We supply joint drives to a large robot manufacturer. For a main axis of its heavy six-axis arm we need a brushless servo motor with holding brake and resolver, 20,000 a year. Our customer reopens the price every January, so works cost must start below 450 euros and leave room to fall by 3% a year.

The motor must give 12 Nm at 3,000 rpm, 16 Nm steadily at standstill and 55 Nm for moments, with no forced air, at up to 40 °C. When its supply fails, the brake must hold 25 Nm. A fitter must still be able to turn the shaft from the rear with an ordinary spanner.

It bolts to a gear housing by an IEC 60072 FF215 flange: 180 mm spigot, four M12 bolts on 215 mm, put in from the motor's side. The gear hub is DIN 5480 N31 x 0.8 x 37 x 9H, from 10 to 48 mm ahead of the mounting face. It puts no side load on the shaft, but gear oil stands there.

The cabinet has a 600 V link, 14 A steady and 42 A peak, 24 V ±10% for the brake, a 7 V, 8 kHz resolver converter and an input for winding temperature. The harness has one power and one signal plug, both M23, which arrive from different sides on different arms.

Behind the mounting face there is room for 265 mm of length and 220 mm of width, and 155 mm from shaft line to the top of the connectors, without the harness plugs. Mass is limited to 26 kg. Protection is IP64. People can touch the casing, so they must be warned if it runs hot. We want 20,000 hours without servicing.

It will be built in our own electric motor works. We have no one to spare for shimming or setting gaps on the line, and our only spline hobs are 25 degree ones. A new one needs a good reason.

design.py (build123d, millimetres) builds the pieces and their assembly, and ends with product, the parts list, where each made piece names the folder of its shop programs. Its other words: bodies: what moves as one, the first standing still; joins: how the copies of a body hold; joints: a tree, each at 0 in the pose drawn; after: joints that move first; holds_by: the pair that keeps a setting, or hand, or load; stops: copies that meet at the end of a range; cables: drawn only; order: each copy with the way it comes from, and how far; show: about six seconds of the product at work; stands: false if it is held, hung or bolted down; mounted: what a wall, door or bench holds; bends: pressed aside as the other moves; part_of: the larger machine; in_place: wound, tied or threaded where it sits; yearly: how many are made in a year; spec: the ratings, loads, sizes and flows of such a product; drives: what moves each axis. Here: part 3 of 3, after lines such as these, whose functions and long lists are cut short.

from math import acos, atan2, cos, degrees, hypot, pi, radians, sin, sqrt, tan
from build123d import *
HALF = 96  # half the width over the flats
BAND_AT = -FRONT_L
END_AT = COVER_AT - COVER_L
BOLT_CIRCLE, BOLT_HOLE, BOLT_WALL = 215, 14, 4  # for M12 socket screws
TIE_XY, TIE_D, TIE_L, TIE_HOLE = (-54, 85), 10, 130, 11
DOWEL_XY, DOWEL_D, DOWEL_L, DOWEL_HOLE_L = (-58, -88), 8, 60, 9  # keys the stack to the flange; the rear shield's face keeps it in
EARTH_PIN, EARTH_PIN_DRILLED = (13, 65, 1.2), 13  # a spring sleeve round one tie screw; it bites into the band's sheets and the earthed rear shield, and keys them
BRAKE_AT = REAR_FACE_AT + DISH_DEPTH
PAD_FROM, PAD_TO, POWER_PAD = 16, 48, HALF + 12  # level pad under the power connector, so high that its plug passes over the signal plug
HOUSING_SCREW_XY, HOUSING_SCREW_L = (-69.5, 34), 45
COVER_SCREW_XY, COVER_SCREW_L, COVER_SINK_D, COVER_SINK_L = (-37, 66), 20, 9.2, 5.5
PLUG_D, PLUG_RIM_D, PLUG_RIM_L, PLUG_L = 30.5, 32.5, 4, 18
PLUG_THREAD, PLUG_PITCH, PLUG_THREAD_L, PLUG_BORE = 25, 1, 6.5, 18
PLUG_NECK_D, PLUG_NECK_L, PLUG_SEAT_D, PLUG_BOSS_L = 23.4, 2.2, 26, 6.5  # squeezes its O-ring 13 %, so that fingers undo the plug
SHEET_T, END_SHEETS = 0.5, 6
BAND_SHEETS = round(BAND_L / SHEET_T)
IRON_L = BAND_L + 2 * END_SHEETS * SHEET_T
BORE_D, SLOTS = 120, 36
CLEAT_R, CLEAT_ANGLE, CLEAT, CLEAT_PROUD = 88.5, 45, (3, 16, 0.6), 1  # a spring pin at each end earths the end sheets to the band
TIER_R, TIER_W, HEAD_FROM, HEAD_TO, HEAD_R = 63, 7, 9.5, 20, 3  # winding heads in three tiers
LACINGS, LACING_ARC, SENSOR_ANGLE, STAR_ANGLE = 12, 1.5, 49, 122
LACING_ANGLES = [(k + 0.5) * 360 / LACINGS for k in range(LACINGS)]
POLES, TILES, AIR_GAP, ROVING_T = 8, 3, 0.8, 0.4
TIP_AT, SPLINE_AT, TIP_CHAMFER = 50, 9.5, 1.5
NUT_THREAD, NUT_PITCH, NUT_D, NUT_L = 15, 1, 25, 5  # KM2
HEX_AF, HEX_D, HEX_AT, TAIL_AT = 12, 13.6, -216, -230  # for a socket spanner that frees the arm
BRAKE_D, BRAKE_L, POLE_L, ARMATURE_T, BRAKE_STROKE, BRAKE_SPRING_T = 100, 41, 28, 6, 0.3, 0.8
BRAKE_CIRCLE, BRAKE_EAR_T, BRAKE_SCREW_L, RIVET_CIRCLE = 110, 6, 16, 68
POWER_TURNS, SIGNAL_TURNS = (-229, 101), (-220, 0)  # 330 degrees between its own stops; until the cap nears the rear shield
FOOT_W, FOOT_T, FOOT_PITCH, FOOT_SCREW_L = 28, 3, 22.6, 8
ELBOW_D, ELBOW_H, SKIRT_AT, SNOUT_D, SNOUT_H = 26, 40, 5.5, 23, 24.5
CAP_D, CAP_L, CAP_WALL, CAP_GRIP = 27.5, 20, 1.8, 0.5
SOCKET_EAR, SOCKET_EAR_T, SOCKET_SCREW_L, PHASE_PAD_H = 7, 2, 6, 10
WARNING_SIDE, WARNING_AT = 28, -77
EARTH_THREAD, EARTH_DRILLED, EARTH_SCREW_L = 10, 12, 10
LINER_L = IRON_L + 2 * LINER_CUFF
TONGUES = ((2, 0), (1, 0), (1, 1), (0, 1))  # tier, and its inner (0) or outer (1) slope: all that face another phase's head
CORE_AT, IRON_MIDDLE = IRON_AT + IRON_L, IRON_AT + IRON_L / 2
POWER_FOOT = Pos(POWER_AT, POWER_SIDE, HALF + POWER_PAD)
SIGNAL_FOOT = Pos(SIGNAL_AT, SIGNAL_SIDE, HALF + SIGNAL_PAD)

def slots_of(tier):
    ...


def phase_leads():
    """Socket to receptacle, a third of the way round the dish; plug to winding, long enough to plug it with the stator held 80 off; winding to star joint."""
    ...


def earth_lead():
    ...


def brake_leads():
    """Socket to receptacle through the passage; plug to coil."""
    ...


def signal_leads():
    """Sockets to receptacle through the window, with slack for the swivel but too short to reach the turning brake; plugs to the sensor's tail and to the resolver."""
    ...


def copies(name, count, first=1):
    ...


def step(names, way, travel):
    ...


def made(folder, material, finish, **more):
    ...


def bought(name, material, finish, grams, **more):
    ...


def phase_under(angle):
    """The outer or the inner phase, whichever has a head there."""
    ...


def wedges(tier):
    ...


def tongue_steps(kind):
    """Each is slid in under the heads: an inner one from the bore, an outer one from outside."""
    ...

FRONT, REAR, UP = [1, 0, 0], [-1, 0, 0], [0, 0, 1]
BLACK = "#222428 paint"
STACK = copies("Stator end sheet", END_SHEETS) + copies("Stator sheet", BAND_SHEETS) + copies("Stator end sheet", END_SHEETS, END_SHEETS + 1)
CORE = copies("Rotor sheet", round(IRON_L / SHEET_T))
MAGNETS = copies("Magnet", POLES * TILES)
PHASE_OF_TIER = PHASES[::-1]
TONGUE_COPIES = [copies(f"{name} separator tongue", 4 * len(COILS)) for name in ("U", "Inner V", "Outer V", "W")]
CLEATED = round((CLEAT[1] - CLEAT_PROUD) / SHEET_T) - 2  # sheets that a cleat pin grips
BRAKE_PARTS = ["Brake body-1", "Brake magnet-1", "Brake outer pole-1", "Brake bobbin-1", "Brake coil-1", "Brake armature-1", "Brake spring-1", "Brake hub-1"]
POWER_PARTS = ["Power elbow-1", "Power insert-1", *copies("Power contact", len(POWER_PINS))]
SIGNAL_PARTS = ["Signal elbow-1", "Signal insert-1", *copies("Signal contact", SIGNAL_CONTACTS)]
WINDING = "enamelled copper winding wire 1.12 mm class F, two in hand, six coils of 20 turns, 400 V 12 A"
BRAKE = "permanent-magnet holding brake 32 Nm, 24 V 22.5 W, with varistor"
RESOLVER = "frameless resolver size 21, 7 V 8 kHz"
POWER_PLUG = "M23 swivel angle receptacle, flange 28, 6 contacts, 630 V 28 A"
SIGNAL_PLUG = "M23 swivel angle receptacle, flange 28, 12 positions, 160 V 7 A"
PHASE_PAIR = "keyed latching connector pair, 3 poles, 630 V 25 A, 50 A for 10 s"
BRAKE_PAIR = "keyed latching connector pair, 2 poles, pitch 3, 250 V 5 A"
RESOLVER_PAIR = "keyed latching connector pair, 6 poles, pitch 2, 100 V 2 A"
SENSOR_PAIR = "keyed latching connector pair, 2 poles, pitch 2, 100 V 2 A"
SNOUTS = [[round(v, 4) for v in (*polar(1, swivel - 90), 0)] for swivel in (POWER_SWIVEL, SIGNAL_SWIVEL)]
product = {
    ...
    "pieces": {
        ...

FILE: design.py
        "Plug": made("plug", "aluminium 6061-T6", BLACK, threads=[{"male": True, "d": PLUG_THREAD, "pitch": PLUG_PITCH, "from": [0, 0, PLUG_NECK_L], "to": [0, 0, PLUG_THREAD_L]}]),
        "Shaft": made("shaft", "alloy steel 42CrMo4", "steel"),
        "Hub spacer": made("hub_spacer", "free-cutting steel 11SMnPb30", "steel"),
        "Stator sheet": made("stator_sheet", "electrical steel M400-50A", BLACK),  # the stack's outside is sprayed once, with the whole motor, not sheet by sheet
        "Stator end sheet": made("stator_end_sheet", "electrical steel M400-50A", "steel"),
        "Rotor sheet": made("rotor_sheet", "electrical steel M400-50A", "steel"),  # the strip for all three sheets comes insulated on both faces with bonding varnish
        "Slot liner": made("slot_liner", "PET", "white plastic", flexible=True),  # liners, wedges, separators and tongues are ordered as DMD, PET film between PET fleeces, 155 C
        "Slot wedge": made("slot_wedge", "PET", "white plastic", flexible=True),
        "Outer phase separator": made("outer_separator", "PET", "white plastic", flexible=True),
        "Inner phase separator": made("inner_separator", "PET", "white plastic", flexible=True),
        "U separator tongue": made("u_tongue", "PET", "white plastic", flexible=True),
        "Inner V separator tongue": made("inner_v_tongue", "PET", "white plastic", flexible=True),
        "Outer V separator tongue": made("outer_v_tongue", "PET", "white plastic", flexible=True),
        "W separator tongue": made("w_tongue", "PET", "white plastic", flexible=True),
        "Connector cap": made("connector_cap", "TPE", "#222428 plastic"),
        "Rating plate": made("rating_plate", "PET", "#c4c8cc plastic"),  # this plate and the notice are left unprinted
        "Heat warning": made("heat_warning", "PET", "#e8c020 plastic"),
        "Notice": made("notice", "PET", "#c8342c plastic"),
        "Winding U": bought(WINDING + ", phase U", "copper", "copper", 625),
        "Winding V": bought(WINDING + ", phase V", "copper", "copper", 600),
        "Winding W": bought(WINDING + ", phase W", "copper", "copper", 575),
        "Lacing": bought("polyester lacing tape 2 mm", "fabric", "white fabric", 0.1),
        "Temperature sensor": bought("temperature sensor KTY84-130, 2 mA, in a double sleeve for safe separation, tested at 4 kV", "glass fibre", "blue plastic", 2),
        "Star joint": bought("insulated parallel crimp connector 4-6 mm2", "copper", "yellow plastic", 3),
        "Magnet": bought("sintered NdFeB magnet N38UH, loaf 36 x 20 x 4.8, nickel plated", "NdFeB", "nickel", 21),
        "Rotor band": bought("glass fibre banding tape with epoxy resin", "glass fibre", "#b8a868 plastic", 16),
        "Balance putty": bought("epoxy balancing putty", "epoxy", "blue plastic", 0.3),
        "Front bearing inner ring": bought("deep-groove ball bearing 6208-2Z/C3", "bearing steel 100Cr6", "steel", 190),
        "Front bearing outer ring": bought("deep-groove ball bearing 6208-2Z/C3", "bearing steel 100Cr6", "steel", 180),
        "Rear bearing inner ring": bought("deep-groove ball bearing 6206-2Z/C3", "bearing steel 100Cr6", "steel", 100),
        "Rear bearing outer ring": bought("deep-groove ball bearing 6206-2Z/C3", "bearing steel 100Cr6", "steel", 100),
        "Wave spring": bought("wave spring washer 70 x 79 x 0.8, four waves, 4.1 high when free", "spring steel", "blackened steel", 6.6, flexible=True),
        "Shaft seal": bought("radial shaft seal DIN 3760 A 32 x 52 x 7 FKM", "rubber FKM", "brown rubber", 15),
        "Housing gasket": bought("endless round cord 1.5 FKM, 75 Shore, laid in its groove", "rubber FKM", "black rubber", 1.6),
        "Grommet": bought("cable grommet 5 x 8 for a wall of 5", "silicone", "black rubber", 0.4),
        "Earth lug": bought("ring terminal DIN 46234 5-2.5", "copper", "tin", 1.1),
        "Key": bought("parallel key DIN 6885 A 8 x 7 x 20", "steel C45", "steel", 8),
        "Core key": bought("parallel key DIN 6885 A 5 x 5 x 56", "steel C45", "steel", 11),
        "Resolver key": bought("parallel key DIN 6885 A 4 x 4 x 12", "steel C45", "steel", 1.4),
        "Earth pin": bought("slotted spring pin, light duty, ISO 13337 13 x 65", "spring steel", "steel", 22),
        "Cleat pin": bought("slotted spring pin ISO 8752 3 x 16", "spring steel", "steel", 0.5),
        "Power lead sleeve": bought("silicone sleeving 14 x 1.1, 36 long", "silicone", "black rubber", 2.3),
        "Signal lead sleeve": bought("silicone sleeving 14 x 1.1, 24 long", "silicone", "black rubber", 1.5),
        "Lock washer": bought("tab lock washer DIN 5406 MB2", "steel DC01", "steel", 2.5),
        "Shaft nut": bought("lock nut KM2 M15 x 1", "steel C45", "steel", 10, threads=[{"male": False, "d": NUT_THREAD, "pitch": NUT_PITCH, "from": [0, 0, 0], "to": [0, 0, NUT_L]}]),
        "Brake body": bought(BRAKE, "mild steel S235", "zinc steel", 590),
        "Brake magnet": bought(BRAKE, "NdFeB", "nickel", 60),
        "Brake outer pole": bought(BRAKE, "mild steel S235", "zinc steel", 350),
        "Brake bobbin": bought(BRAKE, "PA6-GF30", "black plastic", 10),
        "Brake coil": bought(BRAKE, "copper", "copper", 230),
        "Brake armature": bought(BRAKE, "mild steel S235", "steel", 290),
        "Brake spring": bought(BRAKE, "spring steel", "blackened steel", 18, flexible=True),
        "Brake hub": bought(BRAKE, "steel C45", "zinc steel", 440),
        "Resolver stator": bought(RESOLVER, "stainless steel 304", "stainless steel", 200),
        "Resolver rotor": bought(RESOLVER, "electrical steel M270-35A", "copper", 85),
        "Power foot": bought(POWER_PLUG, "zinc", BLACK, 18),
        "Power elbow": bought(POWER_PLUG, "zinc", BLACK, 78),
        "Power insert": bought(POWER_PLUG, "PA6-GF30 V0", "orange plastic", 4),
        "Power contact": bought(POWER_PLUG, "brass C360", "gold", 0.9),
        "Signal foot": bought(SIGNAL_PLUG, "zinc", BLACK, 18),
        "Signal elbow": bought(SIGNAL_PLUG, "zinc", BLACK, 75),
        "Signal insert": bought(SIGNAL_PLUG, "PA6-GF30 V0", "green plastic", 4),
        "Signal contact": bought(SIGNAL_PLUG, "brass C360", "gold", 0.3),
        "Phase socket": bought(PHASE_PAIR, "PA6-GF30 V0", "white plastic", 4),  # each pair's contacts and latch are inside it, and are clicked in once their leads are threaded
        "Phase plug": bought(PHASE_PAIR, "PA6-GF30 V0", "white plastic", 4),
        "Brake socket": bought(BRAKE_PAIR, "PA6-GF30 V0", "white plastic", 1),
        "Brake plug": bought(BRAKE_PAIR, "PA6-GF30 V0", "white plastic", 1),
        "Resolver socket": bought(RESOLVER_PAIR, "PA6-GF30 V0", "white plastic", 0.6),
        "Resolver plug": bought(RESOLVER_PAIR, "PA6-GF30 V0", "white plastic", 0.6),
        "Sensor socket": bought(SENSOR_PAIR, "PA6-GF30 V0", "white plastic", 0.3),
        "Sensor plug": bought(SENSOR_PAIR, "PA6-GF30 V0", "white plastic", 0.3),
        "Bearing O-ring": {"bought": "ORING 80x2", "material": "rubber FKM"},
        "Cover O-ring": {"bought": "ORING 134x2", "material": "rubber FKM"},
        "Plug O-ring": {"bought": "ORING 23x1.5", "material": "rubber FKM"},
        "Foot O-ring": {"bought": "ORING 18x1.5", "material": "rubber FKM"},
        "Dowel": {"bought": f"ISO2338 {DOWEL_D}x{DOWEL_L}"},
        # Every screw but the earth screw is set with thread locker, and both faces of the stack with flange sealant; neither is drawn
        "Tie screw": {"bought": f"ISO4762 M{TIE_D}x{TIE_L}", "finish": BLACK},
        "Housing screw": {"bought": f"ISO4762 M6x{HOUSING_SCREW_L}", "finish": BLACK},
        "Cover screw": {"bought": f"ISO4762 M5x{COVER_SCREW_L}", "finish": BLACK},
        "Brake screw": {"bought": f"ISO4762 M5x{BRAKE_SCREW_L}"},
        "Earth washer": {"bought": "DIN137 M5"},
        "Earth screw": {"bought": f"ISO4762 M5x{EARTH_SCREW_L}"},
        "Resolver screw": {"bought": "ISO4762 M4x10"},
        "Socket screw": {"bought": f"ISO7045 M3x{SOCKET_SCREW_L}"},
        "Foot screw": {"bought": f"ISO7045 M3x{FOOT_SCREW_L}", "finish": BLACK},
    },
    "bodies": {
        "frame": ["Front shield-1"],
        "rotor": ["Shaft-1", *CORE, *MAGNETS, "Rotor band-1", *copies("Balance putty", 2), "Front bearing inner ring-1", "Rear bearing inner ring-1", "Core key-1", "Key-1",
                  "Brake hub-1", "Brake spring-1", "Hub spacer-1", "Resolver key-1", "Resolver rotor-1", "Lock washer-1", "Shaft nut-1"],
        "armature": ["Brake armature-1"],
        "power elbow": [*POWER_PARTS, "Connector cap-1"],
        "signal elbow": [*SIGNAL_PARTS, "Connector cap-2"],
    },
    "joins": [
        *[[a, b, "glue"] for a, b in zip(STACK, STACK[1:])],  # bonding varnish, baked under pressure
        *[["Earth pin-1", name, "press"] for name in (*copies("Stator sheet", BAND_SHEETS - 3, 4), "Rear shield-1")],
        *[[pin, name, "press"] for pin, sheets in (("Cleat pin-1", STACK), ("Cleat pin-2", STACK[::-1])) for name in sheets[:CLEATED]],
        *[[f"Slot liner-{slot + 1}", "Stator sheet-1", "glue"] for slot in range(SLOTS)],  # impregnating resin, here and down to the star joint
        *[[f"{part}-{slot + 1}", phase, "glue"] for tier, phase in enumerate(PHASE_OF_TIER) for slot in slots_of(tier) for part in ("Slot liner", "Slot wedge")],
        *[[name, PHASE_OF_TIER[tier], "glue"] for (tier, _), names in zip(TONGUES, TONGUE_COPIES) for name in names],
        *[[name, "Winding V-1", "glue"] for name in copies("Outer phase separator", 2) + copies("Inner phase separator", 2)],
        ["Temperature sensor-1", "Winding W-1", "glue"],
        ["Star joint-1", "Winding U-1", "glue"],
        *[[name, phase_under(angle), "tie"] for name, angle in zip(copies("Lacing", 2 * LACINGS), 2 * LACING_ANGLES)],
        *[[name, "Shaft-1", "press"] for name in CORE],  # shrunk on hot, as one pack
        *[[name, CORE[k // POLES * len(CORE) // TILES + 1], "glue"] for k, name in enumerate(MAGNETS)],  # each is glued to all the sheets under it, as are liners and warnings to theirs; one sheet is named
        ["Rotor band-1", "Magnet-1", "glue"],  # its resin bonds to all the magnets
        ["Balance putty-1", CORE[0], "glue"],
        ["Balance putty-2", CORE[-1], "glue"],
        ["Front bearing inner ring-1", "Shaft-1", "press"],
        ["Rear bearing inner ring-1", "Shaft-1", "press"],
        *[[name, "Shaft-1", "press"] for name in ("Core key-1", "Key-1", "Resolver key-1")],
        ["Dowel-1", "Front shield-1", "press"],  # m6 in H7, like the keys' P9 a light drive fit that is drawn at its nominal size
        ["Shaft seal-1", "Front shield-1", "press"],
        ["Power lead sleeve-1", "Rear shield-1", "press"],
        ["Signal lead sleeve-1", "Rear housing-1", "press"],
        ["Connector cap-1", "Power elbow-1", "press"],
        ["Connector cap-2", "Signal elbow-1", "press"],
        ["Rating plate-1", "Rear shield-1", "glue"],
        ["Notice-1", "Front shield-1", "glue"],
        *[[name, f"Stator sheet-{round((BAND_AT - WARNING_AT + 6) / SHEET_T)}", "glue"] for name in copies("Heat warning", 3)],
    ],
    "joints": [
        {"name": "shaft", "type": "hinge", "on": "frame", "moves": "rotor", "at": [0, 0, HALF], "axis": FRONT, "after": {"brake": BRAKE_STROKE}},
        {"name": "brake", "type": "slide", "on": "rotor", "moves": "armature", "at": [BRAKE_AT - POLE_L, 0, HALF], "axis": REAR, "range": [0, BRAKE_STROKE], "holds_by": "load"},
        # The swivels' own seals, retainers, friction and stops are inside the receptacles
        {"name": "power swivel", "type": "hinge", "on": "frame", "moves": "power elbow", "at": list(POWER_FOOT.position), "axis": UP, "range": list(POWER_TURNS), "holds_by": ["Power elbow-1", "Power foot-1"]},
        {"name": "signal swivel", "type": "hinge", "on": "frame", "moves": "signal elbow", "at": list(SIGNAL_FOOT.position), "axis": UP, "range": list(SIGNAL_TURNS), "holds_by": ["Signal elbow-1", "Signal foot-1"]},
    ],
    "stops": [
        {"joint": "brake", "at": 0, "between": ["Brake armature-1", "Brake body-1"]},
        {"joint": "brake", "at": BRAKE_STROKE, "between": ["Brake armature-1", "Brake hub-1"]},
    ],
    "bends": [["Brake spring-1", "Brake armature-1"]],
    # 1.6 Nm/A and 290 V at 3000 rpm: 12 Nm takes 8 A, 18 Nm at standstill 12 A, the peak 37 A for moments; all phases and magnets work, and one of each is named
    "drives": [{"joint": "shaft", "by": ["Winding U-1", "Magnet-1"], "rated": 12, "peak": 55, "speed": 3000 * 6, "brake": True}],
    # Every rail comes from the robot's cabinet, whose stop circuit takes the torque off and cuts the brake's rail.
    # Motor: inverter with a 600 V link and its own fuses, 12 A, 37 A peak; black, brown and grey leads of 2.5 mm2 from the power contacts over the phase plug to U, V, W; white leads to the star joint
    # Earth: green lead of 2.5 mm2 from the power contact to a lug, spring washer and screw of its own on bare metal in the rear shield; on by the earth pin to the stack, and by the screws to the other castings
    # Brake: the controller's brake output, 24 V, 0.94 A; red and blue leads of 0.5 mm2 with reinforced insulation for 600 V, from the power contacts through the passage and over the brake plug
    # Winding sensor: the controller's temperature input, 2 mA; yellow and white leads from the signal contacts over the sensor plug into the sensor's double sleeve
    # Resolver: the controller's resolver converter, 7 V, 8 kHz, 50 mA; excitation, sine and cosine pairs from the signal contacts through the window and over the resolver plug
    "cables": [*phase_leads(), earth_lead(), *brake_leads(), *signal_leads()],
    "order": [
        {"group": "stator", "steps": [
            {"put": [STACK[0]]},
            *[step(name, REAR, 2) for name in STACK[1:]],
            step("Earth pin-1", REAR, EARTH_PIN[1]),
            step("Cleat pin-1", FRONT, CLEAT[1] + 2),
            step("Cleat pin-2", REAR, CLEAT[1] + 2),
            step(copies("Slot liner", SLOTS), REAR, LINER_L),
            # Each phase is wound on formers and drawn in through the slot mouths, in one stroke with its wedges; here they go first
            step(wedges(2), FRONT, LINER_L + 2),
            {"put": ["Winding U-1"], "in_place": "wound"},
            *tongue_steps(0),
            step("Outer phase separator-1", FRONT, 12),
            step("Outer phase separator-2", REAR, 12),
            step(wedges(1), FRONT, LINER_L + HEAD_TO),
            {"put": ["Winding V-1"], "in_place": "wound"},
            *tongue_steps(1),
            *tongue_steps(2),
            step("Inner phase separator-1", FRONT, 12),
            step("Inner phase separator-2", REAR, 12),
            step(wedges(0), FRONT, LINER_L + HEAD_TO),
            {"put": ["Winding W-1"], "in_place": "wound"},
            *tongue_steps(3),
            step(["Temperature sensor-1", "Star joint-1"], REAR, 10),
            {"put": copies("Lacing", 2 * LACINGS), "in_place": "tied"},
        ]},
        {"group": "rotor", "steps": [
            {"put": ["Shaft-1"]},
            step("Core key-1", UP, 10),
            *[step(name, REAR, CORE_AT - TAIL_AT - k * SHEET_T) for k, name in enumerate(CORE)],  # stacked first, and put on in one move
            *[step(MAGNETS[row * POLES:(row + 1) * POLES], REAR, IRON_L) for row in range(TILES)],
            {"put": ["Rotor band-1"], "in_place": "wound"},
            step("Balance putty-1", FRONT, 10),
            step("Balance putty-2", REAR, 10),
            step(["Front bearing inner ring-1", "Front bearing outer ring-1"], FRONT, 90),
        ]},
        {"group": "drive end", "steps": [
            {"put": ["Front shield-1"]},
            step("Bearing O-ring-1", REAR, 35),
            step("Wave spring-1", REAR, 45),
            step("Dowel-1", REAR, 15),
            step("@rotor", REAR, 155),
        ]},

        {"group": "power connector", "steps": [{"put": POWER_PARTS}, step("Connector cap-1", SNOUTS[0], CAP_L)]},
        {"group": "signal connector", "steps": [{"put": SIGNAL_PARTS}, step("Connector cap-2", SNOUTS[1], CAP_L)]},
        # Housing and rear shield are wired while they lie open. A receptacle comes whole, with its leads, and its elbow is turned aside for each screw; here the foot goes first
        {"group": "housing", "steps": [
            {"put": ["Rear housing-1"]},
            step("Signal lead sleeve-1", UP, 20),
            step("Foot O-ring-2", UP, 20),
            step("Signal foot-1", UP, 20),
            step(copies("Foot screw", 4, 5), UP, 25),
            step("@signal connector", UP, 20),
            step(["Resolver socket-1", "Sensor socket-1"], REAR, 15),
            step(copies("Socket screw", 2, 3), REAR, 15),
        ]},
        {"put": ["Rear shield-1"]},
        step(["Rear bearing inner ring-1", "Rear bearing outer ring-1"], REAR, 55),
        step(["Grommet-1", "Brake socket-1"], REAR, 45),
        step("Socket screw-2", REAR, 45),
        step("Power lead sleeve-1", UP, 30),
        step("Foot O-ring-1", UP, 20),
        step("Power foot-1", UP, 20),
        step(copies("Foot screw", 4), UP, 25),
        step("@power connector", UP, 20),
        step(["Earth lug-1", "Phase socket-1"], FRONT, 55),
        step("Earth washer-1", FRONT, 50),
        step(["Earth screw-1", "Socket screw-1"], FRONT, 60),
        step("Phase plug-1", FRONT, 50),  # while the stator is held off on its leads
        step("@stator", FRONT, 110),
        # A fixture guides the front shield, and a sleeve on the tail runs in the rear bearing 50 before the magnets meet the iron; the tail's thread draws the journal in against the inner ring alone
        step("@drive end", FRONT, 210),
        step(copies("Tie screw", 4), REAR, TIE_L + 15),
        {"put": ["Key-1"], "path": [[0, 0, 10], [-80, 0, 0]]},
        step(BRAKE_PARTS, REAR, 100),
        step(copies("Brake screw", 4), REAR, 55),
        step("Brake plug-1", REAR, 35),
        step("Hub spacer-1", REAR, 55),
        step("Resolver key-1", UP, 10),
        step("Housing gasket-1", REAR, 70),
        step("@housing", REAR, 70),
        step(copies("Housing screw", 4), REAR, 60),
        step(["Resolver stator-1", "Resolver rotor-1"], REAR, 50),
        step("Lock washer-1", REAR, 25),
        step("Shaft nut-1", REAR, 25),
        step(copies("Resolver screw", 3), REAR, 25),
        step(["Resolver plug-1", "Sensor plug-1"], REAR, 15),
        step("Cover O-ring-1", REAR, 30),
        step("Cover-1", REAR, 30),
        step(copies("Cover screw", 4), REAR, 30),
        {"group": "plug", "steps": [{"put": ["Plug-1"]}, step("Plug O-ring-1", FRONT, 10)]},
        step("@plug", REAR, 20),
        step("Shaft seal-1", FRONT, 65),  # last, on the centred shaft, over a thin sleeve that covers the spline
        step(["Rating plate-1", "Notice-1", "Heat warning-1"], UP, 10),
        step("Heat warning-2", [0, -1, 0], 10),
        step("Heat warning-3", [0, 1, 0], 10),
    ],
    "show": [
        {"move": {"brake": BRAKE_STROKE}, "seconds": 0.4},
        {"move": {"shaft": 720}, "seconds": 2.2},
        {"move": {"shaft": -90}, "seconds": 2.2},
        {"move": {"shaft": 0}, "seconds": 0.8},
        {"move": {"brake": 0}, "seconds": 0.4},
    ],
    "spec": {
        "grams": 23000,
        "size": [TIP_AT - END_AT + PLUG_L, 2 * HALF, HALF + POWER_PAD + ELBOW_H],
        "ip": 64,
        "mates": [["Front shield-1", f"PCD {BOLT_CIRCLE}"]],
        "loads": [{"joint": "shaft", "newton_metres": 55}],
    },
}
